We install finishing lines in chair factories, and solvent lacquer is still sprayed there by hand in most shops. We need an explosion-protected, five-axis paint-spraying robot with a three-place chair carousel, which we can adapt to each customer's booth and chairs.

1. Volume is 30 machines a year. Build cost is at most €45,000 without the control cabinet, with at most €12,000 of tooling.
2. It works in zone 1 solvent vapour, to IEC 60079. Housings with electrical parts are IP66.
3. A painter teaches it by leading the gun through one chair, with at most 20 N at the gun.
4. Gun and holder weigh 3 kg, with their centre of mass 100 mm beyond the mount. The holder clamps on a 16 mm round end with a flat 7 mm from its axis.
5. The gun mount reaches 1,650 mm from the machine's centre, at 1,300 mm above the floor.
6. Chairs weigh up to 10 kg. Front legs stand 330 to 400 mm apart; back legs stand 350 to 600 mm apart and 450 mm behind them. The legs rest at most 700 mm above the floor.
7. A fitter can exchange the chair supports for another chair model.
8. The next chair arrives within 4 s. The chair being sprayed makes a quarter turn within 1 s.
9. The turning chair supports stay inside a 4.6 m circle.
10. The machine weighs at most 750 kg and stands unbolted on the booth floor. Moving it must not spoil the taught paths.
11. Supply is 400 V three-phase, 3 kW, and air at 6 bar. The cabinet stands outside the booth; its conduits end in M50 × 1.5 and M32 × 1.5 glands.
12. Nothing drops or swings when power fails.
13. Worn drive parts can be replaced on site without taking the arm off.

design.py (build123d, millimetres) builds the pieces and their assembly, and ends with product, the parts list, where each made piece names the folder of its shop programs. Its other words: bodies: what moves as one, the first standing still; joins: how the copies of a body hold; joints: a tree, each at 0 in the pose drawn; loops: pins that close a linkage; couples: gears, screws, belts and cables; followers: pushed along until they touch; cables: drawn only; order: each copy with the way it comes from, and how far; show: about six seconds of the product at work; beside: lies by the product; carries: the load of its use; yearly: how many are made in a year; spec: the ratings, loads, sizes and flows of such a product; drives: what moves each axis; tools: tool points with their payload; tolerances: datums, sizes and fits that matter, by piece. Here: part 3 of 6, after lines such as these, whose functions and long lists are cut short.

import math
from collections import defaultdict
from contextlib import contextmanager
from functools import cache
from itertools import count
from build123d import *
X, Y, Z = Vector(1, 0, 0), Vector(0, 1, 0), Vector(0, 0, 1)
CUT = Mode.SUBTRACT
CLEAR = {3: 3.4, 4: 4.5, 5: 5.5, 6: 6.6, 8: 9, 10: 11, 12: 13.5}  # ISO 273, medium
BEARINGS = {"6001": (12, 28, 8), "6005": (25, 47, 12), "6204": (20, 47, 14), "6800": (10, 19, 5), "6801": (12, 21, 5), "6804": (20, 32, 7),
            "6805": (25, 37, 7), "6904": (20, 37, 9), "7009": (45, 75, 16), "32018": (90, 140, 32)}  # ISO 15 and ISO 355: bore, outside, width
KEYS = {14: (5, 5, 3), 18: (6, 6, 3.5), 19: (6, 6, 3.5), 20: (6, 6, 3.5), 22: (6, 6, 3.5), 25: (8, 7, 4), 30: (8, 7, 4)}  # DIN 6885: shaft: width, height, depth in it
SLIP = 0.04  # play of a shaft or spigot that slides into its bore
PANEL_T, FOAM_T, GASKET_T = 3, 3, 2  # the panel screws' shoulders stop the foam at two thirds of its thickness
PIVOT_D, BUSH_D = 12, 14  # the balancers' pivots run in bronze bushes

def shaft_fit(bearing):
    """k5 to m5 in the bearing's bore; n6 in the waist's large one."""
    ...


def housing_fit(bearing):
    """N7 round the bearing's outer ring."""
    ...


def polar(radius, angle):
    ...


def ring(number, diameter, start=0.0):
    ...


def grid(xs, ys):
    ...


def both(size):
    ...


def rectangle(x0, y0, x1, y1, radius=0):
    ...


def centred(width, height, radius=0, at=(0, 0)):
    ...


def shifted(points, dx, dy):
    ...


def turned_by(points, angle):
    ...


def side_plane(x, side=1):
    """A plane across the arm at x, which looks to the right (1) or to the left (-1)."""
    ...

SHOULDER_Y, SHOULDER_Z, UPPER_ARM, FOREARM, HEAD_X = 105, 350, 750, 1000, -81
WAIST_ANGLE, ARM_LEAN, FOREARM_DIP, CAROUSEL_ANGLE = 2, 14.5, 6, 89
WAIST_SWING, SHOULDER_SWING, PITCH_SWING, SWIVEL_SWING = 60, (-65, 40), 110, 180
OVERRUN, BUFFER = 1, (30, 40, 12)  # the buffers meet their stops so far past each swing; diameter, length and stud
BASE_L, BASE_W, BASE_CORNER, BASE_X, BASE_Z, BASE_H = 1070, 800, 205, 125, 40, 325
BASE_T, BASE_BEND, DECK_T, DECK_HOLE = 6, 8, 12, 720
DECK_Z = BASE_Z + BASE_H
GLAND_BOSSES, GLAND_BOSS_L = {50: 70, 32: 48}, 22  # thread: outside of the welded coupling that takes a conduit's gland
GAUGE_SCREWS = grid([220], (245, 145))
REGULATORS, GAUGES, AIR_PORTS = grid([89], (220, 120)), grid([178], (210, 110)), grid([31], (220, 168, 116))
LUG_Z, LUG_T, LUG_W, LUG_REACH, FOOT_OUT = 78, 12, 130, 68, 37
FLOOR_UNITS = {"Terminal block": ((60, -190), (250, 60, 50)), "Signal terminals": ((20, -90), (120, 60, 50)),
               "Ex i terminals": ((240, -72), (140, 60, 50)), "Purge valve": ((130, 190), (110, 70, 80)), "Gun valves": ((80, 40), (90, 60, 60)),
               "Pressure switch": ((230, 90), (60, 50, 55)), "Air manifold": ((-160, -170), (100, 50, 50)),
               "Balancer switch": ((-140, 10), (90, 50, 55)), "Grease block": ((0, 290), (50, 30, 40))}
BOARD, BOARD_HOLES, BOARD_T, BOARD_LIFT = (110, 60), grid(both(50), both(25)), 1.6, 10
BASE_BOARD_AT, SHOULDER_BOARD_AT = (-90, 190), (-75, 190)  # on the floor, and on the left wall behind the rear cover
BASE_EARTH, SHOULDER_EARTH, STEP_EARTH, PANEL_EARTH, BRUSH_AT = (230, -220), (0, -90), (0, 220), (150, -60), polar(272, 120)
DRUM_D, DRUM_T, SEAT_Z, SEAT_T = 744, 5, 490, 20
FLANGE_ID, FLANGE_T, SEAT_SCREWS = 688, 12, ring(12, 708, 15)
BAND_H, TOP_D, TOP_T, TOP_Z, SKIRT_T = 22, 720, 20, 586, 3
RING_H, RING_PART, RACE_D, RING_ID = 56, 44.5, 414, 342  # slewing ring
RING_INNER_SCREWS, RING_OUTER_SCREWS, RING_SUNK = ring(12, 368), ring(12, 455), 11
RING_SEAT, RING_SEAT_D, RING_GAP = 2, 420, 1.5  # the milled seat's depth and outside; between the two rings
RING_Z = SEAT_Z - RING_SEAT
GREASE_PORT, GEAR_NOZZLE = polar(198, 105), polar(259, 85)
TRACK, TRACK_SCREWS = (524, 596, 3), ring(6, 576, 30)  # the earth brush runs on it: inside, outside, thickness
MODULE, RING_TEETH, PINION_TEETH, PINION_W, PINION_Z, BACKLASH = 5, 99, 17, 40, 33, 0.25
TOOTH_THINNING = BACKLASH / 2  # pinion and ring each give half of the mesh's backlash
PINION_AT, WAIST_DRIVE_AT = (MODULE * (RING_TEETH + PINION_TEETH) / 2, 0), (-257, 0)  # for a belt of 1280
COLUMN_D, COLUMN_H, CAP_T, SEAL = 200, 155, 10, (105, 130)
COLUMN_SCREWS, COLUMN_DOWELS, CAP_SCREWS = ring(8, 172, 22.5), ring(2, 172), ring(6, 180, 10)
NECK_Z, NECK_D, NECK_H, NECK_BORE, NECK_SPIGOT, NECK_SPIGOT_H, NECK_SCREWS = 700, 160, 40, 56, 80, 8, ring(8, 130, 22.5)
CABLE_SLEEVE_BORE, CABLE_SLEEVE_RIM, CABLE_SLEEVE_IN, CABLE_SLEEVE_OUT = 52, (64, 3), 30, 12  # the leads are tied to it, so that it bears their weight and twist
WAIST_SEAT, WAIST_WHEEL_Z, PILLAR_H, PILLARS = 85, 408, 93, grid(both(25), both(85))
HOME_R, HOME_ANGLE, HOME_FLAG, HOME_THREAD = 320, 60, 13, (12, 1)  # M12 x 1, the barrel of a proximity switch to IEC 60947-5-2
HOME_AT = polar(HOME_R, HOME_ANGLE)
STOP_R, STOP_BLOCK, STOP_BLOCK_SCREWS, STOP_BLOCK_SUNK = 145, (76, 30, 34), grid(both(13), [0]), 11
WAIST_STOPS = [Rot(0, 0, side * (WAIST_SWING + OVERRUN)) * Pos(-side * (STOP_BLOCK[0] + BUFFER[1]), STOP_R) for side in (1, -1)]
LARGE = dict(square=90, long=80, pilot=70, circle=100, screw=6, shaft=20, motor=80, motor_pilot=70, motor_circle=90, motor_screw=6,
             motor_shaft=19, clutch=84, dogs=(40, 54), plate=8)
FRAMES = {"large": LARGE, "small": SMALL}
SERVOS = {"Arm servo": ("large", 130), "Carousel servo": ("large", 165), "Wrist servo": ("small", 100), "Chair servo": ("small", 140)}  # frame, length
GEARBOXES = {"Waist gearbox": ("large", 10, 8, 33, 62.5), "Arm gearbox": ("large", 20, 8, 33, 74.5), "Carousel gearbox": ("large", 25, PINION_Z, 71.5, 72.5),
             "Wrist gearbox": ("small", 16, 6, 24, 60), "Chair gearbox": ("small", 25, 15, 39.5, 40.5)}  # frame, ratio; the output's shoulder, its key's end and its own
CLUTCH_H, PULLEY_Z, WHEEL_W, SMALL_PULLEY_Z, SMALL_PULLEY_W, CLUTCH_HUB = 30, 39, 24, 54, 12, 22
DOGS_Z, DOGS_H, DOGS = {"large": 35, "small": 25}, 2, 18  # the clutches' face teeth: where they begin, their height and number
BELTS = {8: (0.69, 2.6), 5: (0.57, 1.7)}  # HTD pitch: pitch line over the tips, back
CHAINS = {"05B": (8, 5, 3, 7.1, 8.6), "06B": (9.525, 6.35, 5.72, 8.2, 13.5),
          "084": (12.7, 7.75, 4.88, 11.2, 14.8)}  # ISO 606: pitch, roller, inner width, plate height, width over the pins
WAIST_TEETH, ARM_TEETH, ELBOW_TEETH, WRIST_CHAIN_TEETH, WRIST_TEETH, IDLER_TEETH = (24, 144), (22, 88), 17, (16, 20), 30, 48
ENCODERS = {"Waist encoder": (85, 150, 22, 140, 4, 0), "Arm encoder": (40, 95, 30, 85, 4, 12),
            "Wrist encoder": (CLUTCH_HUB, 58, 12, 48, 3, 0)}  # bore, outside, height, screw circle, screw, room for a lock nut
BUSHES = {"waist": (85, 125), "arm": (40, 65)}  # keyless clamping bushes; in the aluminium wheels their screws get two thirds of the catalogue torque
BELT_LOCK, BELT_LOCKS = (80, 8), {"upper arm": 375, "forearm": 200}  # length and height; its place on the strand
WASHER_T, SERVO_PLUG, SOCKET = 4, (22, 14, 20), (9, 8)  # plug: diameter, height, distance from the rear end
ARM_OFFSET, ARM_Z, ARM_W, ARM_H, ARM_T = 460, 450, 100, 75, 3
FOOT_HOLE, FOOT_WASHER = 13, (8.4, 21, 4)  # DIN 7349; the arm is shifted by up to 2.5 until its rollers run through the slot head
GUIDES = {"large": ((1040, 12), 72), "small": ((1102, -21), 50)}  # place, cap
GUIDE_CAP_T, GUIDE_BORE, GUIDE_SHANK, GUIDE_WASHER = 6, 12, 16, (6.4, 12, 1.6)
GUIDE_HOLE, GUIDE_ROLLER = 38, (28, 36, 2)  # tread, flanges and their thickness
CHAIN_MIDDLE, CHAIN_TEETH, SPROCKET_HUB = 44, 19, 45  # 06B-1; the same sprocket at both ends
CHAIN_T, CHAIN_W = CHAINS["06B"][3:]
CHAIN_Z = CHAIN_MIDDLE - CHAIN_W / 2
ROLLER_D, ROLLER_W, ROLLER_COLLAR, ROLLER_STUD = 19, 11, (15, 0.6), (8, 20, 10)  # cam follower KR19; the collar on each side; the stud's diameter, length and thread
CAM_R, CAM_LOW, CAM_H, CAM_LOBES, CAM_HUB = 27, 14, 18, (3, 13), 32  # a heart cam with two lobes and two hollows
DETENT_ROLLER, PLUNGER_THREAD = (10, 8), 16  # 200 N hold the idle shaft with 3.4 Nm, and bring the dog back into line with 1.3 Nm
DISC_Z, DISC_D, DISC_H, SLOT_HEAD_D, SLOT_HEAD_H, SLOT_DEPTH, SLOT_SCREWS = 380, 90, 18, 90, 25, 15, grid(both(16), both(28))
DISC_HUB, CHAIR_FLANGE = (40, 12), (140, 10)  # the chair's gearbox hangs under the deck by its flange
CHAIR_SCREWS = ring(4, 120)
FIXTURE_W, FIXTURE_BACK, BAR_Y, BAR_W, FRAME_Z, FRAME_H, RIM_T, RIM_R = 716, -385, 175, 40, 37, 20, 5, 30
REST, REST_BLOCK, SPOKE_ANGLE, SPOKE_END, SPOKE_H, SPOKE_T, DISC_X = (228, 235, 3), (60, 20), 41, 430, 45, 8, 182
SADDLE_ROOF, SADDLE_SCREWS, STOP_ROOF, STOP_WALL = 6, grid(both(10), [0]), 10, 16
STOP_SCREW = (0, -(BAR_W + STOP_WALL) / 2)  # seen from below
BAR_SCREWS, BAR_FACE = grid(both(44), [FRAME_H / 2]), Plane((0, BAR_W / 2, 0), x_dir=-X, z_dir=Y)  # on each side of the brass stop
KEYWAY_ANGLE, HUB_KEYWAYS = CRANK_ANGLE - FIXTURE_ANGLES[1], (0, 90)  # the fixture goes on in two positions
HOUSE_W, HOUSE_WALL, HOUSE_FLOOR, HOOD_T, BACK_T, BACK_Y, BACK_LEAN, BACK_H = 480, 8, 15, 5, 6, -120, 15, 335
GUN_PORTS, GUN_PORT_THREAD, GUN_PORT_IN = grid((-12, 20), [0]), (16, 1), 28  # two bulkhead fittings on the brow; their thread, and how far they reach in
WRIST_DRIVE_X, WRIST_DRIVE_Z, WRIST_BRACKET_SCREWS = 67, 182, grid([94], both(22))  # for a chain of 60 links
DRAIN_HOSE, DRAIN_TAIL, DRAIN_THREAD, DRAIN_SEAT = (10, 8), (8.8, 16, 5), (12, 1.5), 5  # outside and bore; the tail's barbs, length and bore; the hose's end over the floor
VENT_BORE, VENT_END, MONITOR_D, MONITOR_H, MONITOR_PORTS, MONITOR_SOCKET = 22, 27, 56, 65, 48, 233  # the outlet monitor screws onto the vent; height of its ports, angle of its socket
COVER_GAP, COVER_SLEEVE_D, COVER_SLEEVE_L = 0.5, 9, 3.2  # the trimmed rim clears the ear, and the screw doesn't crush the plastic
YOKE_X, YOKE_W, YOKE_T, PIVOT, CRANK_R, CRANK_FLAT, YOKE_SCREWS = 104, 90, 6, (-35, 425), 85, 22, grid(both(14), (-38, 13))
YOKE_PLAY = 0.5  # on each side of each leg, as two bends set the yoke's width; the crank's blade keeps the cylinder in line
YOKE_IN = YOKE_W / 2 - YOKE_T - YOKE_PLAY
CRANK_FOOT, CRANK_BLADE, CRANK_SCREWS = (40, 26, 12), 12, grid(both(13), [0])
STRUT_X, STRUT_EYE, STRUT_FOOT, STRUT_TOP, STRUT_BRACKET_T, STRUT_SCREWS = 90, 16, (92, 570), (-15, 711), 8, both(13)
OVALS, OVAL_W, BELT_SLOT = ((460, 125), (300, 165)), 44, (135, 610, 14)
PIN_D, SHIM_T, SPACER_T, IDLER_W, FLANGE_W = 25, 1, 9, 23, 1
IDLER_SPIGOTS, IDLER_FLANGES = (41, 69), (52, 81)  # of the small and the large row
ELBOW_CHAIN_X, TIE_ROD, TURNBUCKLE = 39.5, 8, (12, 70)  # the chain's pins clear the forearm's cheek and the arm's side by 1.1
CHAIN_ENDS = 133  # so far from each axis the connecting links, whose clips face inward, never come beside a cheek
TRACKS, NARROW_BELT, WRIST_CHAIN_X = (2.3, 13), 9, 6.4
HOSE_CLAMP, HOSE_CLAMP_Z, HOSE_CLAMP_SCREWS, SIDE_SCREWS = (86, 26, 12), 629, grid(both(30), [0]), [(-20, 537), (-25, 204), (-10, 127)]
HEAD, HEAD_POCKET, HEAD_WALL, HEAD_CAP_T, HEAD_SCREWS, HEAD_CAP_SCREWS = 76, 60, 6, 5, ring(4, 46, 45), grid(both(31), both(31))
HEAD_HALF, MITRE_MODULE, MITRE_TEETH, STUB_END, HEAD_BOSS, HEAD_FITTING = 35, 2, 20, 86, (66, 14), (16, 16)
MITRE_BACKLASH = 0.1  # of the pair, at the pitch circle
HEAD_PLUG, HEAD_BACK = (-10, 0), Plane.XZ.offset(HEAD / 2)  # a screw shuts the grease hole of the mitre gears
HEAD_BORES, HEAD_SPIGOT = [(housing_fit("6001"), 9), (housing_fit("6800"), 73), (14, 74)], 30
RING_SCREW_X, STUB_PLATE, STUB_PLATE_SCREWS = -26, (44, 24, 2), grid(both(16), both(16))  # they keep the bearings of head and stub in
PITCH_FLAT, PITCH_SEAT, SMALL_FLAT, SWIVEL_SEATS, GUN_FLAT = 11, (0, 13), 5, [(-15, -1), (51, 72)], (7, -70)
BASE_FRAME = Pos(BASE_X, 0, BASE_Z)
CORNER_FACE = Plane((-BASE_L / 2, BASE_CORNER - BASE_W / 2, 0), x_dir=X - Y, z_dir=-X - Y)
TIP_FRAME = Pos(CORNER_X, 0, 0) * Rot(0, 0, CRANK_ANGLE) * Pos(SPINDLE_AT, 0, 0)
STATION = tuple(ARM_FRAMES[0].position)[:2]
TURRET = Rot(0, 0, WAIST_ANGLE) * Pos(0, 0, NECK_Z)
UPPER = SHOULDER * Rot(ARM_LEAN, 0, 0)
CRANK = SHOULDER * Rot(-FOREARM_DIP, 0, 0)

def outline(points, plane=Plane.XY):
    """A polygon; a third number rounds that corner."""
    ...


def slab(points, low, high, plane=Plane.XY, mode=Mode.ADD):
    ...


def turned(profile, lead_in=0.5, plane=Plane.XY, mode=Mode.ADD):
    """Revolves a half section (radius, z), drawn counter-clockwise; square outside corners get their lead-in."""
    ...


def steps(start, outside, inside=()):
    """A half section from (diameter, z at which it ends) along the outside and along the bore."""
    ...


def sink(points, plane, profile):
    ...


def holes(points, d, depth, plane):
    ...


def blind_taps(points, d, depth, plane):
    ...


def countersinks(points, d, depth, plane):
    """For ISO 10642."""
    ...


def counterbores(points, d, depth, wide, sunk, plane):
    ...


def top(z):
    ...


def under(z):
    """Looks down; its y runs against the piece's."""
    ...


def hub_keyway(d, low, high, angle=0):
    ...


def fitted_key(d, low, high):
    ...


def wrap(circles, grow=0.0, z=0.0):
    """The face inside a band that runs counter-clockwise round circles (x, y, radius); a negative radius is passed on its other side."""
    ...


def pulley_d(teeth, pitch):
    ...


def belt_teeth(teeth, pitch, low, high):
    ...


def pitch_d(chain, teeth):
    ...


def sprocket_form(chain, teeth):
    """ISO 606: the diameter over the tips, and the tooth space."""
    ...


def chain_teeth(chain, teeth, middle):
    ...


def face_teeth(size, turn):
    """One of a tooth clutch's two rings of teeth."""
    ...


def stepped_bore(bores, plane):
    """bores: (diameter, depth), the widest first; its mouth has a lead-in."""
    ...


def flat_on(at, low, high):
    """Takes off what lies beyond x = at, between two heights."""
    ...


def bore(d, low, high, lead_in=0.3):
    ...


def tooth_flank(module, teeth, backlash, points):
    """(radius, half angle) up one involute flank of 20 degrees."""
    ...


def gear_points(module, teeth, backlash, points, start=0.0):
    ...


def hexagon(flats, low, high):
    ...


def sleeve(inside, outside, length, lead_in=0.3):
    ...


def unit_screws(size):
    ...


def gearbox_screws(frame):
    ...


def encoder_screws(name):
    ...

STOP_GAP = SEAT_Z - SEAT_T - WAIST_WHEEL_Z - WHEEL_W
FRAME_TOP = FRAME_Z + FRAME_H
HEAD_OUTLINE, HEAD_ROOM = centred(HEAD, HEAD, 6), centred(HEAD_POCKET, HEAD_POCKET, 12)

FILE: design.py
@cache
def make_wrist_head():
    inner = HEAD_HALF - HEAD_WALL
    with BuildPart() as head:
        slab(HEAD_OUTLINE, -HEAD_HALF, HEAD_HALF, Plane.YZ)
        slab(HEAD_ROOM, -HEAD_HALF, inner, Plane.YZ, CUT)
        holes([(0, 0)], HEAD_SPIGOT, HEAD_WALL, Plane.YZ.offset(HEAD_HALF))
        holes(HEAD_SCREWS, CLEAR[4], HEAD_WALL, Plane.YZ.offset(HEAD_HALF))
        stepped_bore(HEAD_BORES, under(-HEAD / 2))  # for bearings 6001 and 6800
        holes(STUB_PLATE_SCREWS, 3, (HEAD - HEAD_POCKET) / 2, under(-HEAD / 2))
        holes([HEAD_PLUG], 4, (HEAD - HEAD_POCKET) / 2, HEAD_BACK)
        blind_taps(HEAD_CAP_SCREWS, 3, 8, Plane((-HEAD_HALF, 0, 0), x_dir=Y, z_dir=-X))
    return head.part

@cache
def make_head_cap():
    with BuildPart() as cap:
        slab(HEAD_OUTLINE, 0, HEAD_CAP_T)
        turned(steps(0, [HEAD_BOSS]), 0)
        countersinks(HEAD_CAP_SCREWS, 3, HEAD_CAP_T, top(HEAD_CAP_T))
        holes([HEAD_FITTING], 10, HEAD_BOSS[1], top(HEAD_BOSS[1]))
    return cap.part


@cache
def make_stub_plate():
    size, hole, t = STUB_PLATE
    with BuildPart() as plate:
        slab(centred(size, size, 5), 0, t)
        holes([(0, 0)], hole, t, top(t))
        holes(STUB_PLATE_SCREWS, CLEAR[3], t, top(t))
    return plate.part


@cache
def make_tool_stub():
    """z runs up from the pitch axis. The gun's holder clamps on the 16 mm end, against its flat."""
    bottom, roof = -HEAD / 2, HEAD_POCKET / 2
    with BuildPart() as stub:
        turned(steps(-STUB_END, [(16, -68), (22, bottom - 2), (16, bottom), (shaft_fit("6001"), roof), (shaft_fit("6800"), roof + 5)]), 0.3)
        flat_on(SMALL_FLAT, -roof, roof)  # drives the mitre gear
        flat_on(GUN_FLAT[0], -STUB_END, GUN_FLAT[1])
        blind_taps([(0, 0)], 8, 14, under(-STUB_END))
    return stub.part


# ======== Bought parts, to their catalogue sizes

HEADS = {"Cap": {3: (5.5, 3), 4: (7, 4), 5: (8.5, 5), 6: (10, 6), 8: (13, 8), 10: (16, 10), 12: (18, 12)},
         "Button": {3: (5.7, 1.65), 4: (7.6, 2.2), 5: (9.5, 2.75), 6: (10.5, 3.3), 8: (14, 4.4)}}  # ISO 4762 and ISO 7380: diameter, height
KEY_SIZES = {3: 2.5, 4: 3, 5: 4, 6: 5, 8: 6, 10: 8, 12: 10}
SHOULDER_SCREWS = {"Short shoulder screw": (10, 8, PIVOT_D, YOKE_T + 2 * YOKE_PLAY, 18, 4), "Long shoulder screw": (10, 8, PIVOT_D, STRUT_EYE + 0.5, 18, 4),
                   "Post shoulder screw": (10, 15, PIVOT_D, STRUT_EYE + 0.5, 18, 4), "Clevis screw": (10, 11, PIVOT_D, 24, 18, 4),
                   "Panel screw": (5, 6, 6, GASKET_T + PANEL_T, 10, 2.5)}  # diameter and length of thread, shoulder and head
NUTS = {4: (7, 3.2), 6: (10, 5.2), 8: (13, 6.8), 10: (16, 8.4), 12: (18, 10.8)}  # ISO 4032


@cache
def make_screw(kind, d, length):
    r = d / 2
    shank = [(0, -length), (0.8 * r, -length), (r, 0.1 * d - length)]
    if kind in HEADS:
        wide, high = HEADS[kind][d][0] / 2, HEADS[kind][d][1]
        crown = [(wide, 0.9 * high), (wide - 0.1 * high, high)] if kind == "Cap" else [(wide, 0.15 * high), (0.8 * wide, 0.65 * high), (0.45 * wide, high)]
        head = [(r, 0), (wide, 0), *crown, (0, high)]
    else:
        high, head = 0, [(r, -0.62 * d), (1.12 * d, 0), (0, 0)] if kind == "Flat" else [(r, 0), (0, 0)]
    socket = KEY_SIZES[d] * {"Cap": 1, "Button": 0.75, "Flat": 0.8, "Set": 0.6}[kind] / math.cos(math.pi / 6)
    with BuildPart() as screw:
        turned(shank + head, 0)
        slab(ring(6, socket), high - 0.4 * d, high, mode=CUT)
    return screw.part


@cache
def make_nut(d, flats, high):
    with BuildPart() as nut:
        hexagon(flats, 0, high)
        holes([(0, 0)], d, high, top(high))
    return nut.part


@cache
def make_ring_nut(d, outside, high):
    with BuildPart() as nut:
        turned(steps(0, [(outside - 0.7 * (outside - d), 1), (outside, high)], [(d, high)]), 0.4)
        for angle in (0, 90, 180, 270):
            slab(turned_by(centred(d / 8, d / 8, 0, (outside / 2, 0)), angle), 0, high, mode=CUT)
    return nut.part


@cache
def make_bearing(name, part):
    inside, outside, width = BEARINGS[name]
    race = inside + 0.32 * (outside - inside)
    inner = [(inside / 2, 0), (race / 2, 0), (race / 2, width), (inside / 2, width)]
    mouth = (race + 0.6 * (outside - race)) / 2
    outer = [(mouth, 0), (outside / 2, 0), (outside / 2, width), (mouth, width), (mouth, width - 0.3), (race / 2 + 0.05, width - 0.3), (race / 2 + 0.05, 0.3), (mouth, 0.3)]
    with BuildPart() as bearing:
        turned(inner if part == "inner" else outer, 0.3)
    return bearing.part


@cache
def make_pin(d, length):
    with BuildPart() as pin:
        turned(steps(0, [(d, length)]), 0.6)
    return pin.part


@cache
def make_key(d, length, form):
    """Form A has two round ends, B none, and C one, its upper."""
    width, height, depth = KEYS[d]
    with BuildPart() as key:
        with BuildSketch(Plane.YZ.offset(d / 2 - depth)):
            SlotOverall(length, width, rotation=90)
            for side in {"A": (), "B": (1, -1), "C": (-1,)}[form]:
                with Locations((0, side * length / 4)):
                    Rectangle(width, length / 2)
        extrude(amount=height)
    return key.part


@cache
def make_pillar(d, length, flats, stud):
    with BuildPart() as pillar:
        hexagon(flats, 0, length)
        turned(steps(-stud, [(d, 0)]), 0.3)
        holes([(0, 0)], d, min(2.5 * d, length - 2), top(length))
    return pillar.part


@cache
def make_cable_sleeve():
    with BuildPart() as sleeve:
        turned(steps(-CABLE_SLEEVE_IN, [(NECK_BORE + 0.2, 0), CABLE_SLEEVE_RIM, (NECK_BORE, CABLE_SLEEVE_OUT)], [(CABLE_SLEEVE_BORE, CABLE_SLEEVE_OUT)]))
        holes(grid(both(12), [CABLE_SLEEVE_OUT - 5]), 5, NECK_BORE, Plane.YZ.offset(NECK_BORE / 2))  # for the ties
    return sleeve.part


@cache
def make_blanking_plug():
    with BuildPart() as plug:
        turned(steps(-HOOD_T, [(12, 0)]), 0.3)
        slab(ring(6, 7), -3, 0, mode=CUT)
    return plug.part


@cache
def make_shoulder_screw(name):
    d, thread, shank, shoulder, head, high = SHOULDER_SCREWS[name]
    with BuildPart() as screw:
        turned(steps(-shoulder - thread, [(d, -shoulder), (shank, 0), (head, high)]), 0.3)
        slab(ring(6, 0.7 * d), high / 4, high, mode=CUT)
    return screw.part


@cache
def make_cam_follower():
    """z = 0 is its shoulder. Stud and roller are drawn as one."""
    (collar, t), (stud, length, _) = ROLLER_COLLAR, ROLLER_STUD
    end = ROLLER_W + 2 * t
    with BuildPart() as follower:
        turned(steps(-length, [(stud, 0), (collar, t), (ROLLER_D, end - t), (collar, end)]))
        slab(ring(6, 4 / math.cos(math.pi / 6)), end - 3, end, mode=CUT)
    return follower.part


@cache
def make_guide_roller():
    """Its ball bearing is drawn as one with it."""
    tread, flange, t = GUIDE_ROLLER
    width = CHAIN_W + 2 * t
    with BuildPart() as roller:
        turned(steps(0, [(flange, t - 0.2), (tread, width - t + 0.2), (flange, width)], [(GUIDE_BORE, width)]), 0.3)
    return roller.part


@cache
def make_shim(thickness=SHIM_T):
    return sleeve(PIN_D + 0.1, 28.5, thickness, 0)


@cache
def make_spacer_ring(length):
    return sleeve(20.1, 25, length, 0)


@cache
def make_idler_flange(row):
    return sleeve(IDLER_SPIGOTS[row], IDLER_FLANGES[row], FLANGE_W, 0)


@cache
def make_buffer():
    """Solid polyurethane on a steel plate with a stud."""
    d, length, stud = BUFFER
    with BuildPart() as buffer:
        turned(steps(-stud, [(8, 0), (d, length)]), 0.8)
    return buffer.part


@cache
def make_tie_mount():
    with BuildPart() as mount:
        slab(centred(28, 28, 3), 0, 2)
        slab(centred(12, 12, 2), 2, 8)
        holes([(0, 4.5)], 4.5, 12, Plane.YZ.offset(6))
    return mount.part


@cache
def make_foot_washer():
    return sleeve(*FOOT_WASHER, 0)


@cache
def make_guide_spacer():
    return sleeve(12.2, 16, CHAIN_Z - GUIDE_ROLLER[2] - ARM_T, 0)


@cache
def make_pivot_bush(length):
    return sleeve(PIVOT_D + 0.05, BUSH_D + 0.03, length, 0.2)


@cache
def make_gland_boss(thread):
    return sleeve(thread, GLAND_BOSSES[thread], GLAND_BOSS_L)


@cache
def make_cover_sleeve():
    return sleeve(6.4, COVER_SLEEVE_D, COVER_SLEEVE_L, 0)


@cache
def make_lip_seal(shaft, seat, width):
    inside, outside, lip = shaft / 2 - 0.5, seat / 2 + 0.15, width / 10  # as sold: the lip and the rubber case give
    with BuildPart() as seal:
        turned([(outside - 3 * lip, 0), (outside, 0), (outside, width), (inside + 2 * lip, width), (inside, 5 * lip), (inside, 3 * lip), (inside + 3 * lip, 3 * lip),
                (inside + 4 * lip, 7 * lip), (outside - 3 * lip, 7 * lip)], 0)
    return seal.part


@cache
def make_drum_band():
    r = TOP_D / 2
    with BuildPart() as band:
        revolve(outline([(r - 7, 0), (r + 6, 0), (r + 9, BAND_H / 2, 14), (r + 3, BAND_H), (r - 7, BAND_H)], Plane.XZ), Axis.Z)
    return band.part


@cache
def make_slewing_ring(part):
    race, low = RACE_D / 2, RING_H - RING_PART
    inner, outer = race - RING_GAP / 2, race + RING_GAP / 2
    with BuildPart() as rings:
        if part == "inner":
            turned([(RING_ID / 2, 0), (inner, 0), (inner, 18), (race + 9.9, 28), (inner, 38), (inner, RING_PART), (RING_ID / 2, RING_PART)], 0)
            counterbores(RING_INNER_SCREWS, 12, RING_PART, 20, RING_SUNK, top(RING_PART))
            holes([GREASE_PORT], 4, 28, top(28))  # it leads to the balls
        else:
            slab(gear_points(MODULE, RING_TEETH, TOOTH_THINNING, 2, 180 / RING_TEETH - CAROUSEL_ANGLE), low, RING_H)
            sink([(0, 0)], Plane.XY, [(0, low), (outer, low), (outer, 19.35), (race + 10, 28), (outer, 36.65), (outer, RING_H), (0, RING_H)])
            holes(RING_OUTER_SCREWS, 12, 26, top(RING_H))
    return rings.part


def cut_square(size, corner):
    h = size / 2
    return [p for k in range(4) for p in turned_by([(h, h - corner), (h - corner, h)], 90 * k)]


def motor_screws(frame):
    return ring(4, frame["motor_circle"], 45)


def socket(radius, z, d, high, angle=90):
    """A keyed round socket that stands out from a housing of this radius."""
    way = Vector(*polar(1, angle))
    mouth = Plane(way * (radius + high) + Z * z, x_dir=Z, z_dir=way)
    turned(steps(-high - 1, [(d, 0)]), 0.5, mouth)
    slab(centred(d / 5, d / 5, 0, (d / 2, 0)), -high / 2, 0, mouth, CUT)


@cache
def make_servo(name, part):
    """z = 0 is the flange; the plug looks along +y."""
    frame, length = FRAMES[SERVOS[name][0]], SERVOS[name][1]
    size, shaft = frame["motor"], frame["motor_shaft"]
    with BuildPart() as servo:
        if part == "stator":
            slab(centred(size, size, 3), -8, 0)
            slab(cut_square(size, 0.33 * size), -length, -8)
            turned(steps(0, [(frame["motor_pilot"], 3)]), 0.3)
            socket(size / 2, SERVO_PLUG[2] - length, *SERVO_PLUG[:2])
            holes(motor_screws(frame), CLEAR[frame["motor_screw"]], 8, top(0))
            sink([(0, 0)], Plane.XY, steps(10 - length, [(shaft + 0.1, 35 - length), (size / 2 + 1, -15), (shaft + 0.1, 3)]))
        else:
            turned(steps(10.1 - length, [(shaft, 35.1 - length), (size / 2, -15.1), (shaft, 28)]), 0.3)
            fitted_key(shaft, 8, 26)
    return servo.part


def gearbox_taps(name):
    """The places, thread and depth of the holes that it is screwed by."""
    frame = FRAMES[GEARBOXES[name][0]]
    return (CHAIR_SCREWS, 6, CHAIR_FLANGE[1]) if name == "Chair gearbox" else (gearbox_screws(frame), frame["screw"], 16)


@cache
def make_gearbox(name, part):
    """z = 0 is the face that it is screwed by; the output points to +z."""
    size, _, shoulder, key_end, end = GEARBOXES[name]
    frame = FRAMES[size]
    square, long, shaft = frame["square"], frame["long"], frame["shaft"]
    with BuildPart() as gearbox:
        if part == "case":
            slab(centred(square, square, 6), -16, 0)
            turned(steps(-long + 14, [(square, -16), (frame["pilot"] - SLIP, 3)]), 0.3)
            slab(centred(square, square, 6), -long, 14 - long)
            if name == "Chair gearbox":
                turned(steps(-CHAIR_FLANGE[1], [(CHAIR_FLANGE[0], 0)]))
            holes(*gearbox_taps(name), top(0))
            holes(motor_screws(frame), frame["motor_screw"], 14, under(-long))
            sink([(0, 0)], Plane.XY, steps(-long, [(frame["motor_pilot"], 3.5 - long), (shaft + 10.1, 32 - long), (0.6 * square + 0.1, -8), (shaft + 6.1, 3)]))
        elif part == "input":
            turned(steps(5 - long, [(shaft + 10, 32 - long)]), 0.3)
            holes([(0, 0)], frame["motor_shaft"], 23, under(5 - long))
            hub_keyway(frame["motor_shaft"], 5 - long, 28 - long)
        else:
            turned(steps(32.1 - long, [(0.6 * square, -8.1), (shaft + 6, shoulder), (shaft - SLIP, end)]), 0.3)
            fitted_key(shaft, shoulder + 1, key_end)
            holes([(0, 0)], 6, 16, top(end))
    return gearbox.part


@cache
def make_clutch(size, part):
    """z = 0 is the gearbox's face, as on the gearbox. Only the rotor is keyed to the shaft. Springs press its face teeth into those of the pulley,
    or of the wrist's sprocket hub, which turn freely on the shaft's plain end once the coil draws the teeth back. It is drawn engaged."""
    frame = FRAMES[size]
    start, shaft, drum, dogs = frame["plate"], frame["shaft"], 0.7 * frame["clutch"], DOGS_Z[size]
    end, neck, mouth = start + CLUTCH_H, shaft + 16, frame["dogs"][1] + 1 if size == "large" else CLUTCH_HUB + 6.1
    with BuildPart() as clutch:
        if part == "field":
            slab(centred(frame["square"], frame["square"], 6), start, start + 4)
            turned(steps(start + 4, [(frame["clutch"], end)]), 0.5)
            sink([(0, 0)], Plane.XY, steps(start, [(neck + 0.1, start + 8), (drum + 0.1, end - 2.9), (mouth, end)]))
            holes(gearbox_screws(frame), CLEAR[frame["screw"]], 4, top(start + 4))
            socket(frame["clutch"] / 2, start + CLUTCH_H / 2, *SOCKET)
            if size == "small":
                holes(encoder_screws("Wrist encoder"), 3, 9, top(end))
        elif part == "rotor":
            nose = [(25, PULLEY_Z)] if size == "large" else []  # it bears on the inner ring of the pulley's first bearing
            turned(steps(start, [(neck, start + 8.1), (drum, dogs), *nose]), 0.3)
            holes([(0, 0)], shaft, PULLEY_Z, top(PULLEY_Z))
            hub_keyway(shaft, start, dogs - 0.5)
            face_teeth(size, 0)
        else:  # its two plain bushes are drawn as one with it
            hub_end = SMALL_PULLEY_Z + SMALL_PULLEY_W
            turned(steps(dogs + DOGS_H, [(drum, end - 3), (CLUTCH_HUB + 6, end), (CLUTCH_HUB, hub_end)], [(shaft + SLIP, hub_end - 4), (0, hub_end)]), 0.3)
            face_teeth(size, 0.5)
            slab(rectangle(-CLUTCH_HUB, -CLUTCH_HUB / 2, 1 - CLUTCH_HUB / 2, CLUTCH_HUB / 2), SMALL_PULLEY_Z, hub_end, mode=CUT)
    return clutch.part


@cache
def make_encoder(name, part):
    inside, outside, high, _, screw, room = ENCODERS[name]
    with BuildPart() as encoder:
        if part == "head":
            turned(steps(0, [(outside, high)], [(inside + 28, room)] * bool(room) + [(inside + 13, high)]), 0.5)
            counterbores(encoder_screws(name), screw, high, HEADS["Cap"][screw][0] + 0.5, screw + 1, top(high))
            socket(outside / 2, high / 2, *SOCKET, 45)
        else:
            turned(steps(room + 1 + 3 * (inside > 50), [(inside + 12, high - 1)], [(inside + SLIP, high - 1)]), 0.3)
    return encoder.part


@cache
def make_clamping_bush(name):
    inside, outside = BUSHES[name]
    with BuildPart() as bush:
        turned(steps(0, [(outside, WHEEL_W - 6)], [(inside, WHEEL_W - 6)]))
        with Locations(top(WHEEL_W - 6)), PolarLocations((inside + outside) / 4, 10):
            Cylinder(5, 6, align=(Align.CENTER, Align.CENTER, Align.MIN))
    return bush.part


def flanged_pulley(teeth, pitch, low, high):
    belt_teeth(teeth, pitch, low, high)
    for z in (low, high - FLANGE_W):
        turned(steps(z, [(round(pulley_d(teeth, pitch) + 0.9 * pitch), z + FLANGE_W)]), 0)


@cache
def make_motor_pulley(teeth):
    """z as on its clutch, whose second ring of teeth it carries. It has no key, and runs on two bearings."""
    (inside, outside), end = LARGE["dogs"], PULLEY_Z + WHEEL_W
    with BuildPart() as pulley:
        flanged_pulley(teeth, 8, PULLEY_Z, end)
        turned(steps(DOGS_Z["large"] + DOGS_H, [(outside, PULLEY_Z)], [(inside - 7, PULLEY_Z)]), 0)
        face_teeth("large", 0.5)
        stepped_bore([(housing_fit("6904"), WHEEL_W)], top(end))
    return pulley.part


def d_bore(d, flat, low, high):
    """With room for retaining compound."""
    with BuildSketch(top(low)) as sketch:
        Circle(d / 2 + 0.03)
        with Locations((flat + 0.03 + d, 0)):
            Rectangle(2 * d, 2 * d, mode=CUT)
    extrude(sketch.sketch, high - low, dir=Z, mode=CUT)


@cache
def make_small_pulley(teeth, width, d, flat):
    with BuildPart() as pulley:
        flanged_pulley(teeth, 5, 0, width)
        d_bore(d, flat, 0, width)
    return pulley.part


@cache
def make_wrist_motor_sprocket():
    with BuildPart() as sprocket:
        turned(steps(0, [(30, SMALL_PULLEY_W)]), 0.3)
        chain_teeth("05B", WRIST_CHAIN_TEETH[0], WRIST_DRIVE_X - SMALL_PULLEY_Z - WRIST_CHAIN_X)
        d_bore(CLUTCH_HUB, CLUTCH_HUB / 2 - 1, 0, SMALL_PULLEY_W)
    return sprocket.part


@cache
def make_sprocket(inside, start, end):
    """z as in the arm."""
    with BuildPart() as sprocket:
        chain_teeth("06B", CHAIN_TEETH, CHAIN_MIDDLE)
        turned(steps(start, [(inside + 8, start + 1), (SPROCKET_HUB, end - 1), (inside + 8, end)]), 0.3)  # its ends bear on the inner rings alone
        bore(inside + SLIP, start, end)
        hub_keyway(inside, start, end)
    return sprocket.part


@cache
def make_mitre_gear():
    """z = 0 is the apex of its cones; the hub points to +z."""
    r, root2 = MITRE_MODULE * MITRE_TEETH / 2, math.sqrt(2)
    flank = tooth_flank(MITRE_MODULE, MITRE_TEETH * root2, MITRE_BACKLASH / 2, 4)[-5:]
    rise = [(radius - r * root2) / root2 for radius, _ in flank]
    side = [(math.degrees(math.radians(a) * radius / (r + h)), (r + h) / (r - h)) for (radius, a), h in zip(flank, rise)]
    side = [(side[0][0], (r - 1.25 * MITRE_MODULE / root2) / (r + 1.25 * MITRE_MODULE / root2)), *side]
    tooth = [(-a, slope) for a, slope in side] + side[::-1]
    section = lambda z: [polar(slope * z, 360 * k / MITRE_TEETH + a) for k in range(MITRE_TEETH) for a, slope in tooth]
    with BuildPart() as gear:
        loft([outline(section(z), top(z)) for z in (12, 24)], ruled=True)
        turned([(0, 16), (12, 16), (16.5, 11.5), (22.5, 17.5), (16, 24), (0, 24)], 0, mode=Mode.INTERSECT)
        turned(steps(23.5, [(26, HEAD_POCKET / 2 - 1), (14.5, HEAD_POCKET / 2)]), 0)
        d_bore(12, SMALL_FLAT, 0, HEAD_POCKET / 2)
    return gear.part


def belt_on(circles, thickness, width):
    with BuildPart() as belt:
        extrude(wrap(circles, thickness), width, dir=Z)
        extrude(wrap(circles, 0.02), width, dir=Z, mode=CUT)
    return belt.part


@cache
def make_belt(pitch, teeth, to, width, lock=0):
    """Drawn as its back, round a wheel at the origin and one at `to`. lock: how far along lies the screw lock that joins and tensions an open belt."""
    near, far = (pulley_d(number, pitch) / 2 for number in teeth)
    with BuildPart() as belt:
        add(belt_on([(0, 0, near), (*to, far)], BELTS[pitch][1], width))
        if lock:
            slab(turned_by(centred(*BELT_LOCK, at=(lock, BELT_LOCK[1] / 2 - near - 0.5)), math.degrees(math.atan2(to[1], to[0]))), 0, width)
    return belt.part


def roller_chain(chain, teeth, circles):
    """Drawn as its two rows of plates and their back; circles: the pitch line's (x, y, radius). z = 0 is its middle."""
    _, _, inner, plate, width = CHAINS[chain]
    tips = (sprocket_form(chain, teeth)[0] - pitch_d(chain, teeth)) / 2
    extrude(wrap(circles, plate / 2, -width / 2), width, dir=Z)
    extrude(wrap(circles, -plate / 2, -width / 2), width, dir=Z, mode=CUT)
    extrude(wrap(circles, tips + 0.02, -inner / 2), inner, dir=Z, mode=CUT)


@cache
def make_chain():
    """Its 390 links go round the two sprockets and, at the arm's bend, round the two guide rollers."""
    sprocket, roller, tip = pitch_d("06B", CHAIN_TEETH) / 2, (GUIDE_ROLLER[0] + CHAIN_T) / 2 + 0.02, TIP_FRAME.position
    with BuildPart() as chain:
        roller_chain("06B", CHAIN_TEETH, [(0, 0, sprocket), (*GUIDES["small"][0], roller), (tip.X, tip.Y, sprocket), (*GUIDES["large"][0], -roller)])
    return chain.part


@cache
def make_wrist_motor_chain():
    motor, idler = (pitch_d("05B", teeth) / 2 for teeth in WRIST_CHAIN_TEETH)
    with BuildPart() as chain:
        roller_chain("05B", WRIST_CHAIN_TEETH[0], [(0, 0, idler), (0, WRIST_DRIVE_Z - SHOULDER_Z, motor)])
    return chain.part


@cache
def make_elbow_chain():
    """A length of chain round each sprocket, joined by two tie rods with turnbuckles, which tension it and set the forearm's zero. Drawn as one."""
    radius, (d, length), middle = pitch_d("084", ELBOW_TEETH) / 2, TURNBUCKLE, OVALS[0][0]
    with BuildPart() as chain:
        roller_chain("084", ELBOW_TEETH, [(0, 0, radius), (0, UPPER_ARM, radius)])
        slab(rectangle(-2 * radius, CHAIN_ENDS, 2 * radius, UPPER_ARM - CHAIN_ENDS), -radius, radius, mode=CUT)
        for x in both(radius):
            turned(steps(CHAIN_ENDS - 15, [(11, CHAIN_ENDS + 10), (TIE_ROD, middle - length / 2), (d, middle + length / 2), (TIE_ROD, UPPER_ARM - CHAIN_ENDS - 10),
                                           (11, UPPER_ARM - CHAIN_ENDS + 15)]), 0.5, Plane((x, 0, 0), x_dir=X, z_dir=Y))
    return chain.part


@cache
def make_turned_unit(start, outside, inside=(), lead_in=0.8):
    with BuildPart() as unit:
        turned(steps(start, list(outside), list(inside)), lead_in)
    return unit.part


@cache
def make_levelling_foot():
    with BuildPart() as foot:
        turned([(0, 0), (33, 0), (36, 4), (36, 13), (30, 20), (11, 27), (9, 33), (6, 33), (6, 118), (0, 118)])
    return foot.part


@cache
def make_regulator():
    with BuildPart() as regulator:
        slab(centred(44, 44, 5), -BASE_T - 60, -BASE_T)
        turned(steps(-BASE_T, [(30, 20), (27, 52)]), 1.5)
    return regulator.part


@cache
def make_floor_unit(name):
    length, width, high = size = FLOOR_UNITS[name][1]
    with BuildPart() as unit:
        slab(centred(length + 32, width, 4), 0, 4)
        slab(centred(length, width, 4), 4, high)
        holes(unit_screws(size), CLEAR[5], 4, top(4))
    return unit.part


@cache
def make_outlet_monitor():
    """All air that leaves by the vent passes its bore. It has a socket for its lead, and a port for the room's pressure."""
    with BuildPart() as monitor:
        turned(steps(0, [(MONITOR_D, MONITOR_H)], [(32, VENT_END - HOUSE_FLOOR + 2), (VENT_BORE, MONITOR_H)]), 0.8)
        socket(MONITOR_D / 2, MONITOR_PORTS, *SOCKET, MONITOR_SOCKET)
        turned(steps(MONITOR_D / 2 - 2, [(12, MONITOR_D / 2 + SOCKET[1])]), 0.5, Plane((0, 0, MONITOR_PORTS), x_dir=Y, z_dir=X))
    return monitor.part


@cache
def make_gun_port():
    with BuildPart() as port:
        turned(steps(-GUN_PORT_IN, [(GUN_PORT_THREAD[0], 0), (14, 7)]))
        hexagon(18, 0, 4)
        holes([(0, 0)], 8.2, GUN_PORT_IN + 7, top(7))
    return port.part


@cache
def make_drain_fitting():
    with BuildPart() as fitting:
        turned(steps(-10, [(DRAIN_THREAD[0], 0), (16, 24)]))
        hexagon(17, 0, 8)
        sink([(0, 0)], Plane.XY, steps(-10, [(7, DRAIN_SEAT), (DRAIN_HOSE[0] + 0.2, 24)]))
    return fitting.part


@cache
def make_teach_plug():
    with BuildPart() as plug:
        slab(centred(60, 44, 8), 0, 62)
        slab(centred(72, 16, 4), 8, 50)
        turned(steps(62, [(30, 80), (22, 96)]), 2)
    return plug.part


@cache
def make_tee():
    with BuildPart() as tee:
        turned(steps(-24, [(14, 24)]), 1, Plane((0, 0, 7), x_dir=Y, z_dir=X))
        turned(steps(0, [(13, 24)]), 1, Plane((0, 0, 7), x_dir=X, z_dir=-Y))
        slab(rectangle(-7, 0, 7, 23, 2), 0, 4)
        holes([(0, 16)], CLEAR[3], 4, top(4))
    return tee.part


@cache
def make_hose_clamp():
    length, width, high = HOSE_CLAMP
    with BuildPart() as clamp:
        slab(centred(length, width, 3), 0, high)
        holes(grid((-14, 0, 14), [high - 3.5]), 8, width, Plane.XZ.offset(width / 2))
        counterbores(HOSE_CLAMP_SCREWS, 4, high, 8, high - 5, top(high))
    return clamp.part


@cache
def make_head_breather():
    with BuildPart() as fitting:
        turned(steps(-8, [(10, 0), (15, 25)]), 1)
        turned(steps(0, [(13, 34), (10, 48)]), 1, Plane((0, 0, 17), x_dir=X, z_dir=Y))
    return fitting.part


@cache
def make_star_knob():
    with BuildPart() as knob:
        turned([(0, -26), (4, -26), (4, 0), (12, 0), (12, 20), (29, 27), (32, 32), (29, 39), (0, 42)], 0.4)
        holes(ring(7, 77), 18, 30, top(45))
    return knob.part


@cache
def make_plunger(part):
    """z = 0 bears on the plunger plate; the pin's roller lies in a hollow of the cam."""
    d, width = DETENT_ROLLER
    reach = ARM_W / 2 + ARM_T - CAM_LOW - d / 2
    with BuildPart() as plunger:
        if part == "body":
            turned(steps(-15, [(PLUNGER_THREAD, 0), (26, 44)]), 1)
            sink([(0, 0)], Plane.XY, steps(-15, [(d - 0.3, 4), (14.1, 24)]))
        else:
            turned(steps(-reach, [(d - 0.4, 5), (14, 10)]), 0)
            turned(steps(-width / 2, [(d, width / 2)]), 0, Plane((0, 0, -reach), x_dir=X, z_dir=Y))
    return plunger.part


def cylinder_line(front, back):
    """The frame of a cylinder between two pivots: at the first, z toward the second, x along the pivots."""
    return Location(Plane(front, x_dir=X, z_dir=Vector(back) - Vector(front))), (Vector(back) - Vector(front)).length


ELBOW_CYLINDER, ELBOW_CYLINDER_L = cylinder_line((YOKE_X, *PIVOT), (TURRET.inverse() * CRANK * Pos(YOKE_X, 0, CRANK_R)).position)
STRUT_LINE, STRUT_L = cylinder_line((TURRET.inverse() * UPPER * Pos(0, *STRUT_TOP)).position, (0, *STRUT_FOOT))


CYLINDER_SCREWS, ROD_PORT, STRUT_PORT = grid(both(28), both(28)), (0, -47, -8), (0, 26, 325)


@cache
def make_elbow_cylinder(part):
    """Bore 63, stroke 165; z = 0 is its pivot. Air at the rod's end pulls the crank back; the rear cap vents the other side."""
    half, length = YOKE_IN, ELBOW_CYLINDER_L
    with BuildPart() as cylinder:
        if part == "barrel":
            slab(centred(74, 74, 8), -185, 22)
            turned(steps(-half, [(22, half)]), 0, Plane.YZ)
            turned(steps(34, [(14, 7 - ROD_PORT[1])]), 1, Plane((0, 0, 10), x_dir=X, z_dir=-Y))
            turned(steps(ROD_PORT[2], [(11, 10)]), 1, Plane((*ROD_PORT[:2], 0)))
            sink([(0, 0)], Plane.XY, steps(-180, [(63.1, -6), (20.1, 22)]))  # the bore ends short of the pivots' tapped holes
            holes([(0, 0)], 63.1, 5, top(-180))
            holes(CYLINDER_SCREWS, 6, 14, under(-185))
            for side in (1, -1):
                holes([(0, 0)], 10, 9, Plane((side * half, 0, 0), x_dir=Y, z_dir=side * X))
        elif part == "cap":
            slab(centred(76, 76, 10), -213, -185)
            slab(centred(62, 34, 6, (-7, 53)), -216, -188)
            turned(steps(-219, [(40, -213)]), 2)
            counterbores(CYLINDER_SCREWS, 6, 28, 11, 3, under(-213))
        else:
            turned(steps(length - 253, [(63, length - 241), (20, length - 50)]))
            slab([(-12, length - 52), (12, length - 52), (12, length + 12, 11), (-12, length + 12, 11)], -12, 12, Plane.YZ)
            slab(rectangle(-13, length - 46, 13, length + 13), *both(CRANK_BLADE / 2 + 0.1), Plane.YZ, CUT)
            holes([(0, length)], 12, 24, Plane.YZ.offset(12))
    return cylinder.part


def eye(z):
    turned(steps(-STRUT_EYE / 2, [(28, STRUT_EYE / 2)], [(BUSH_D, STRUT_EYE / 2)]), 1, Plane((0, 0, z), x_dir=Y, z_dir=X))


@cache
def make_strut(part):
    """Bore 32, stroke 220; z runs down from its upper eye. Air at the rod's end pulls. The bellows keeps its length."""
    with BuildPart() as strut:
        if part == "barrel":
            eye(0)
            turned(steps(10, [(15, 28), (37, 315), (32, 335)]), 1)
            turned(steps(10, [(11, STRUT_PORT[1])]), 1, Plane((0, 0, STRUT_PORT[2]), x_dir=X, z_dir=Y))
            sink([(0, 0)], Plane.XY, steps(45, [(32.1, 285), (12.1, 335)]))
        elif part == "rod":
            eye(STRUT_L)
            turned(steps(54, [(32, 66), (12, STRUT_L - 10)]))
        else:
            folds = [((42, 32)[k % 2] / 2, 343 + 6 * k) for k in range(18)]
            turned([(14, 338), *folds, (8, 455), (8, 464), (6, 464), (6, 450), (14, 443)], 0)
    return strut.part


# ======== Where each copy stands, in the order in which the robot is built
# Screws and lock nuts are set with thread locker, which also seals those that pass a pressurised wall; bare flanges in such a wall get sealant

PLACES, BODIES, JOINS, ORDER = defaultdict(list), defaultdict(list), [], []
JOINTS, COUPLES, LOOPS, FOLLOWERS, DRIVES = [], [], [], [], []
SCREW_SIZES, SOCKETS, GROUP_NUMBERS = {}, {}, count(1)
bench = {"frame": Location(), "body": "base", "steps": ORDER}


@contextmanager
def on(frame=Location(), body=None, steps=None):
    """What follows is placed in this frame, which lies in the present one, and belongs to this body."""
    before = dict(bench)
    bench.update(frame=before["frame"] * frame, body=body or before["body"], steps=before["steps"] if steps is None else steps)
    yield
    bench.update(before)


def point(*p):
    return [round(v, 4) for v in (bench["frame"] * Pos(*p)).position]


def vector(way):
    return [round(v, 6) for v in (bench["frame"] * Pos(way)).position - bench["frame"].position]


def copy(piece, at=Location(), body=None):
    PLACES[piece].append(bench["frame"] * at)
    name = f"{piece}-{len(PLACES[piece])}"
    BODIES[body or bench["body"]].append(name)
    return name

def step(names, way=Z, travel=100, **more):
    """way: where the copies come from, or a list of moves from their place outward."""
    route = more or ({"path": [vector(move) for move in way]} if isinstance(way, list) else {"from": vector(way), "travel": travel})
    bench["steps"].append({"put": names, **route})
    return names


def put(piece, at=Location(), way=Z, travel=100, body=None, **more):
    return step([copy(piece, at, body)], way, travel, **more)[0]


@contextmanager
def group(name, way=Z, travel=300):
    """What is built aside first, and then goes in as one."""
    name, steps = f"{name} {next(GROUP_NUMBERS)}", []
    with on(steps=steps):
        yield
    bench["steps"].append({"group": name, "steps": steps})
    step(["@" + name], way, travel)


def join(how, first, *others):
    JOINS.extend([first, other, how] for other in others)


def screws(kind, d, length, points, plane, way=None):
    piece = f"{kind} screw M{d}x{length}"
    SCREW_SIZES[piece] = kind, d, length
    return step([copy(piece, plane.location * Pos(*p)) for p in points], way or plane.z_dir, length + 3)


def bearing(name, at, way, travel, housing, shaft_body, housing_body=None):
    """Presses a bearing into its housing, or slides it into a floating seat (None), and gives back its inner ring."""
    inner, outer = step([copy(f"Bearing {name} inner", at, shaft_body), copy(f"Bearing {name} outer", at, housing_body)], way, travel)
    if housing:
        join("press", housing, outer)
    return inner


def hinge(name, parent, body, at=(0, 0, 0), axis=Z, **more):
    JOINTS.append({"name": name, "type": "hinge", "on": parent, "moves": body, "at": point(*at), "axis": vector(axis), **more})


def slide(name, parent, body, axis, travel, **more):
    JOINTS.append({"name": name, "type": "slide", "on": parent, "moves": body, "at": point(0, 0, 0), "axis": vector(axis), "range": travel, **more})


def belted(follows, drive, wheel, driver, belt):
    COUPLES.append({"follows": follows, "drive": drive, "between": [wheel, driver], "belt": belt})


def mark_socket(name, radius, z, angle=90):
    way = Vector(*polar(1, angle))
    SOCKETS[name] = bench["body"], Vector(point(*(way * radius + Z * z))), Vector(vector(way))


def end_screw(washer, z, up=True):
    plane = top(z) if up else under(z)
    put(washer, plane.location, plane.z_dir, 40)
    screws("Flat", 6, 16, [(0, 0)], plane.offset(WASHER_T))


def gearmotor(axis, gearbox, servo, turn=0):
    """A servo on its gearbox, the output along z. Gives back the output shaft and the servo's two parts."""
    size, ratio = GEARBOXES[gearbox][:2]
    frame, rotor_body, out_body = FRAMES[size], f"{axis} rotor", f"{axis} output"
    _, sun, output = step([copy(f"{gearbox} case"), copy(f"{gearbox} input", Rot(0, 0, turn), rotor_body), copy(f"{gearbox} output", body=out_body)])
    with on(Pos(0, 0, -frame["long"]) * Rot(0, 0, turn)):
        stator, rotor = step([copy(f"{servo} stator"), copy(f"{servo} rotor", body=rotor_body)], -Z, 40)
        screws("Cap", frame["motor_screw"], 20, motor_screws(frame), under(-8))
        mark_socket(f"{axis} motor", frame["motor"] / 2 + SERVO_PLUG[1], SERVO_PLUG[2] - SERVOS[servo][1])
    hinge(out_body, bench["body"], out_body)
    hinge(rotor_body, bench["body"], rotor_body)
    COUPLES.append({"follows": rotor_body, "drive": out_body, "ratio": ratio, "between": [sun, output], "unit": True})
    return output, [stator, rotor]


def clutch(axis, piece, frame, length, turn, parts=("rotor",)):
    with on(Rot(0, 0, turn)):
        field = copy(f"{piece} field")
        mark_socket(f"{axis} clutch", frame["clutch"] / 2 + SOCKET[1], frame["plate"] + CLUTCH_H / 2)
    *_, last = step([field, *[copy(f"{piece} {part}", body=f"{axis} output") for part in parts]])
    screws("Cap", frame["screw"], length, gearbox_screws(frame), top(frame["plate"] + 4))
    return last


def clutched_drive(axis, gearbox, plate, teeth, turn, clutch_turn, plate_turn=0):
    """Gearmotor, plate, clutch and belt pulley of a main axis. The end screw clamps only the rotor and the bearings' inner rings, so the open clutch frees the pulley."""
    _, servo = gearmotor(axis, gearbox, "Arm servo", turn)
    put(plate, Rot(0, 0, plate_turn))
    clutch(axis, "Arm clutch", LARGE, 25, clutch_turn)
    width, body = BEARINGS["6904"][2], f"{axis} output"
    with on(body=body), group("clutch pulley", travel=60):
        pulley = put(f"Motor pulley {teeth}")
        bearing("6904", Pos(0, 0, PULLEY_Z), Z, 40, pulley, body)
        put("Spacer ring 6", Pos(0, 0, PULLEY_Z + width), travel=30)
        bearing("6904", Pos(0, 0, PULLEY_Z + WHEEL_W - width), Z, 20, pulley, body)
    return pulley, servo


def stop_block(at, buffers=False):
    with on(at):
        put("Stop block", travel=50)
        screws("Cap", 10, 40, STOP_BLOCK_SCREWS, top(STOP_BLOCK[2] - STOP_BLOCK_SUNK))
        for side in (1, -1) * buffers:
            put("Buffer", Pos(0, 0, STOP_GAP / 2) * side_plane(side * STOP_BLOCK[0] / 2, side), X * side, 20)


def encoder(axis, name, shaft, body, length, turn, travel=90):
    _, outside, high, _, screw, _ = ENCODERS[name]
    with on(Rot(0, 0, turn)):
        head, rotor = step([copy(f"{name} head"), copy(f"{name} ring", body=body)], Z, travel)
        mark_socket(f"{axis} encoder", outside / 2 + SOCKET[1], high / 2, 45)
    join("glue", shaft, rotor)  # with retaining compound
    screws("Cap", screw, length, encoder_screws(name), top(high - screw - 1))
    return head


def drive(joint, servo, rated, peak, speed, **more):
    DRIVES.append({"joint": joint, "by": servo, "rated": rated, "peak": peak, "speed": speed, **more})


def fit_board(frame, way):
    with on(frame):
        step([copy("Board pillar", Pos(*p)) for p in BOARD_HOLES], travel=20)
        put("Clutch board", Pos(0, 0, BOARD_LIFT), way)
        screws("Cap", 3, 6, BOARD_HOLES, top(BOARD_LIFT + BOARD_T))


def panel_screws(points):
    step([copy("Panel screw", Pos(*p, GASKET_T + PANEL_T)) for p in points], travel=15)


def build_base():
    with on(BASE_FRAME):
        floor = put("Base floor")
        rear, front = put("Base rear wall", way=-Y), put("Base front wall", Rot(0, 0, 180), Y)
        deck = put("Base deck", Pos(0, 0, BASE_H - DECK_T))
        join("weld", rear, floor, deck, front)
        join("weld", front, floor, deck)
        corners = [Pos(sx * (BASE_L - BASE_CORNER) / 2, sy * (BASE_W - BASE_CORNER) / 2, -BASE_Z) * Rot(0, 0, angle)
                   for sx, sy, angle in ((-1, -1, 135), (1, -1, -135), (1, 1, -45), (-1, 1, 45))]
        for corner, wall in zip(corners, (rear, rear, front, front)):
            with on(corner):
                join("weld", wall, put("Foot lug", Pos(0, 0, LUG_Z), Y))
    drum = put("Fixed drum", Pos(0, 0, DECK_Z))
    join("weld", drum, deck, put("Drum flange", Pos(0, 0, SEAT_Z - SEAT_T - FLANGE_T)))
    for corner in corners:
        with on(BASE_FRAME * corner * Pos(0, FOOT_OUT, 0)):
            with group("foot", -Z, 60):
                put("Levelling foot")
                put("Nut M12", under(LUG_Z).location, travel=60)
            put("Nut M12", Pos(0, 0, LUG_Z + LUG_T), travel=40)
    with on(BASE_FRAME * CORNER_FACE.location):
        for at in REGULATORS:
            put("Regulator", Pos(*at), [-Z * 250, Y * 500])
            put("Regulator nut", Pos(*at), travel=60)
        for at in GAUGES:
            put("Gauge", Pos(*at), travel=40)
            put("Gauge nut", Pos(*at, -BASE_T) * Rot(180, 0, 0), [-Z * 250, Y * 500])
        step([copy("Air port", Pos(*at)) for at in AIR_PORTS], travel=30)
        screws("Button", 4, 6, GAUGE_SCREWS, top(0))
    with on(Pos(0, 0, BASE_Z + BASE_T)):
        for name, (at, size) in FLOOR_UNITS.items():
            put(name, Pos(*at), travel=500)
            screws("Cap", 5, 10, shifted(unit_screws(size), *at), top(4))
        put("Earth stud", Pos(*BASE_EARTH), travel=20)
        fit_board(Pos(*BASE_BOARD_AT), [Z * 500])


def build_chair_drive():
    deck = DECK_Z - DECK_T
    with on(Pos(*STATION, deck) * Rot(0, 0, CAROUSEL_ANGLE)):
        with group("chair gearmotor", [-Z * 50, Y * 300, Z * 500]):
            _, servo = gearmotor("chair", "Chair gearbox", "Chair servo")
        screws("Button", 6, 20, CHAIR_SCREWS, top(DECK_T))
        with on(Pos(0, 0, DISC_Z - deck), "chair output"):
            put("Drive disc")
            end_screw("Small end washer", DISC_H - WASHER_T)
            head = put("Slot head", Pos(0, 0, DISC_H))
            screws("Cap", 5, 35, SLOT_SCREWS, top(DISC_H + SLOT_HEAD_H - 9))
    drive("chair output", servo, 28, 40, 360, brake=True)
    return head


def build_drive_deck():
    width, low = BEARINGS["32018"][2], SEAT_Z - SEAT_T
    with group("drive deck", travel=450):
        with on(Pos(0, 0, SEAT_Z)):
            column = put("Column")
            join("press", column, *step([copy("Dowel 8x24", Pos(*p, -12)) for p in COLUMN_DOWELS], -Z, 30))
            rings = [bearing("32018", Pos(0, 0, z), way, 50, column, "turret") for z, way in ((0, -Z), (COLUMN_H - width, Z))]
            cap = put("Column cap", Pos(0, 0, COLUMN_H))
            join("press", cap, put("Lip seal", Pos(0, 0, COLUMN_H)))
            screws("Cap", 6, 20, CAP_SCREWS, top(COLUMN_H + CAP_T))
        shaft = put("Waist shaft", TURRET, travel=320, body="turret")
        join("press", shaft, *rings, put("Cable sleeve", TURRET * Pos(0, 0, NECK_SPIGOT_H), travel=30, body="turret"))
        put("Waist lock nut", under(SEAT_Z).location, -Z, body="turret")
        seat = put("Seat plate", Pos(0, 0, low), -Z)
        screws("Cap", 10, 40, COLUMN_SCREWS, under(low))
        with on(under(low).location):
            encoder("waist", "Waist encoder", shaft, "turret", 30, 0)
        for stop in WAIST_STOPS:
            stop_block(Pos(0, 0, low) * stop * Rot(180, 0, 0))
        for piece, at in (("Home switch", HOME_AT), ("Earth brush", BRUSH_AT), ("Gear nozzle", GEAR_NOZZLE), ("Grease fitting", GREASE_PORT)):
            put(piece, Pos(*at, low), -Z)  # from below, where a hand reaches through the service panel
        with on(Rot(0, 0, WAIST_ANGLE) * Pos(0, 0, WAIST_WHEEL_Z), "turret"):
            with group("waist wheel", -Z, 60):
                wheel = put("Waist wheel")
                stop_block(Pos(0, STOP_R, WHEEL_W), True)
                bush = put("Waist clamping bush", under(WHEEL_W).location, -Z, 40)
            join("clamp", bush, wheel, shaft)
        with on(Pos(*WAIST_DRIVE_AT, WAIST_WHEEL_Z - PULLEY_Z)):
            step([copy("Motor pillar", Pos(*p, LARGE["plate"] + PILLAR_H) * Rot(180, 0, 0)) for p in PILLARS], -Z, 30)
            with group("waist drive", -Z):
                pulley, servo = clutched_drive("waist", "Waist gearbox", "Waist motor plate", WAIST_TEETH[0], -90, 90)
                with on(body="waist output"):
                    end_screw("Small end washer", PULLEY_Z + WHEEL_W)
            screws("Cap", 8, 25, PILLARS, under(0))
            belt = put("Waist belt", Pos(0, 0, PULLEY_Z + 1.5), in_place="wound")  # endless: slipped on with the motor slid in
        hinge("waist", "base", "turret", (0, 0, NECK_Z), range=[a - WAIST_ANGLE for a in both(WAIST_SWING)])
        belted("waist output", "waist", pulley, wheel, belt)
        drive("waist", servo, 125, 250, 103, brake=True)
        with on(Pos(*PINION_AT, low) * Rot(0, 0, 180)):
            with group("carousel gearmotor", -Z):
                _, servo = gearmotor("carousel", "Carousel gearbox", "Carousel servo", -90)
            screws("Flat", LARGE["screw"], 35, gearbox_screws(LARGE), top(SEAT_T))
            with on(body="carousel output"):
                pinion = put("Carousel pinion", Pos(0, 0, PINION_Z))
                end_screw("Small end washer", PINION_Z + PINION_W)
        drive("carousel", servo, 400, 500, 45, brake=True)
    screws("Flat", 8, 30, SEAT_SCREWS, top(SEAT_Z))
    return seat, pinion


def build_drum(seat, pinion):
    with on(Pos(0, 0, RING_Z)):
        _, gear = step([copy("Slewing ring inner"), copy("Slewing ring outer", Rot(0, 0, CAROUSEL_ANGLE), "carousel")], travel=240)
        screws("Cap", 12, 50, RING_INNER_SCREWS, top(RING_PART - RING_SUNK))
    join("glue", seat, put("Drum band", Pos(0, 0, SEAT_Z), travel=240))
    hinge("carousel", "base", "carousel", (0, 0, RING_Z + RING_H / 2))
    COUPLES.append({"follows": "carousel output", "drive": "carousel", "ratio": -RING_TEETH / PINION_TEETH, "between": [pinion, gear]})
    low = TOP_Z - TOP_T
    with on(Rot(0, 0, CAROUSEL_ANGLE), "carousel"):
        with group("drum"):
            plate = put("Drum plate", Pos(0, 0, low))
            join("weld", plate, put("Drum riser", Pos(0, 0, RING_Z + RING_H), -Z), put("Drum skirt", Pos(0, 0, SEAT_Z + BAND_H + 1), -Z))
            put("Earth track", Pos(0, 0, low - TRACK[2]), -Z)
            screws("Button", 5, 10, TRACK_SCREWS, under(low - TRACK[2]))
            put("Home flag", Pos(*polar(HOME_R, HOME_ANGLE - CAROUSEL_ANGLE), low) * Rot(180, 0, 0), -Z, 20)
        screws("Painted", 12, 60, RING_OUTER_SCREWS, top(TOP_Z))
    return plate


def build_fixture():
    hub = put("Fixture hub", Rot(0, 0, KEYWAY_ANGLE))
    stem = put("Fixture stem", Pos(0, 0, FRAME_Z), Y)
    bar = put("Fixture bar", Pos(0, BAR_Y, FRAME_Z), Y)
    rim = put("Fixture rim", Pos(0, 0, FRAME_Z))
    join("weld", stem, hub, bar)
    join("weld", bar, rim)
    for side in (1, -1):
        spoke = put("Fixture spoke", Rot(0, 0, side * SPOKE_ANGLE - 90) * Pos(0, SPOKE_T / 2, FRAME_TOP) * Rot(90, 0, 0))
        join("weld", spoke, hub, plate := put("Rest plate", Pos(side * (FIXTURE_W - REST[0]) / 2, FIXTURE_BACK + REST[1] / 2, FRAME_TOP)))
        block = Pos(side * (FIXTURE_W / 2 - RIM_T - REST_BLOCK[0] / 2), FIXTURE_BACK + REST[1] - REST_BLOCK[1] / 2 - 5, FRAME_Z)
        join("weld", rim, plate, put("Rest block", block, -Z))
    with on(Pos(0, BAR_Y, FRAME_Z)):
        screws("Cap", 5, 10, BAR_SCREWS, BAR_FACE)
    with on(Pos(0, BAR_Y, FRAME_TOP)):
        for x in both(DISC_X):
            put("Disc saddle", Pos(x, 0, 0))
            screws("Cap", 4, 25, shifted(SADDLE_SCREWS, x, 0), under(-FRAME_H))
            put("Leg disc", Pos(x, 0, SADDLE_ROOF))
            screws("Flat", 6, 35, [(x, 0)], top(SADDLE_ROOF + 11))
        put("Brass stop", way=Z)
        screws("Cap", 4, 8, [STOP_SCREW], under(-FRAME_H))
        put("Star knob", Pos(0, 0, STOP_ROOF), travel=40)
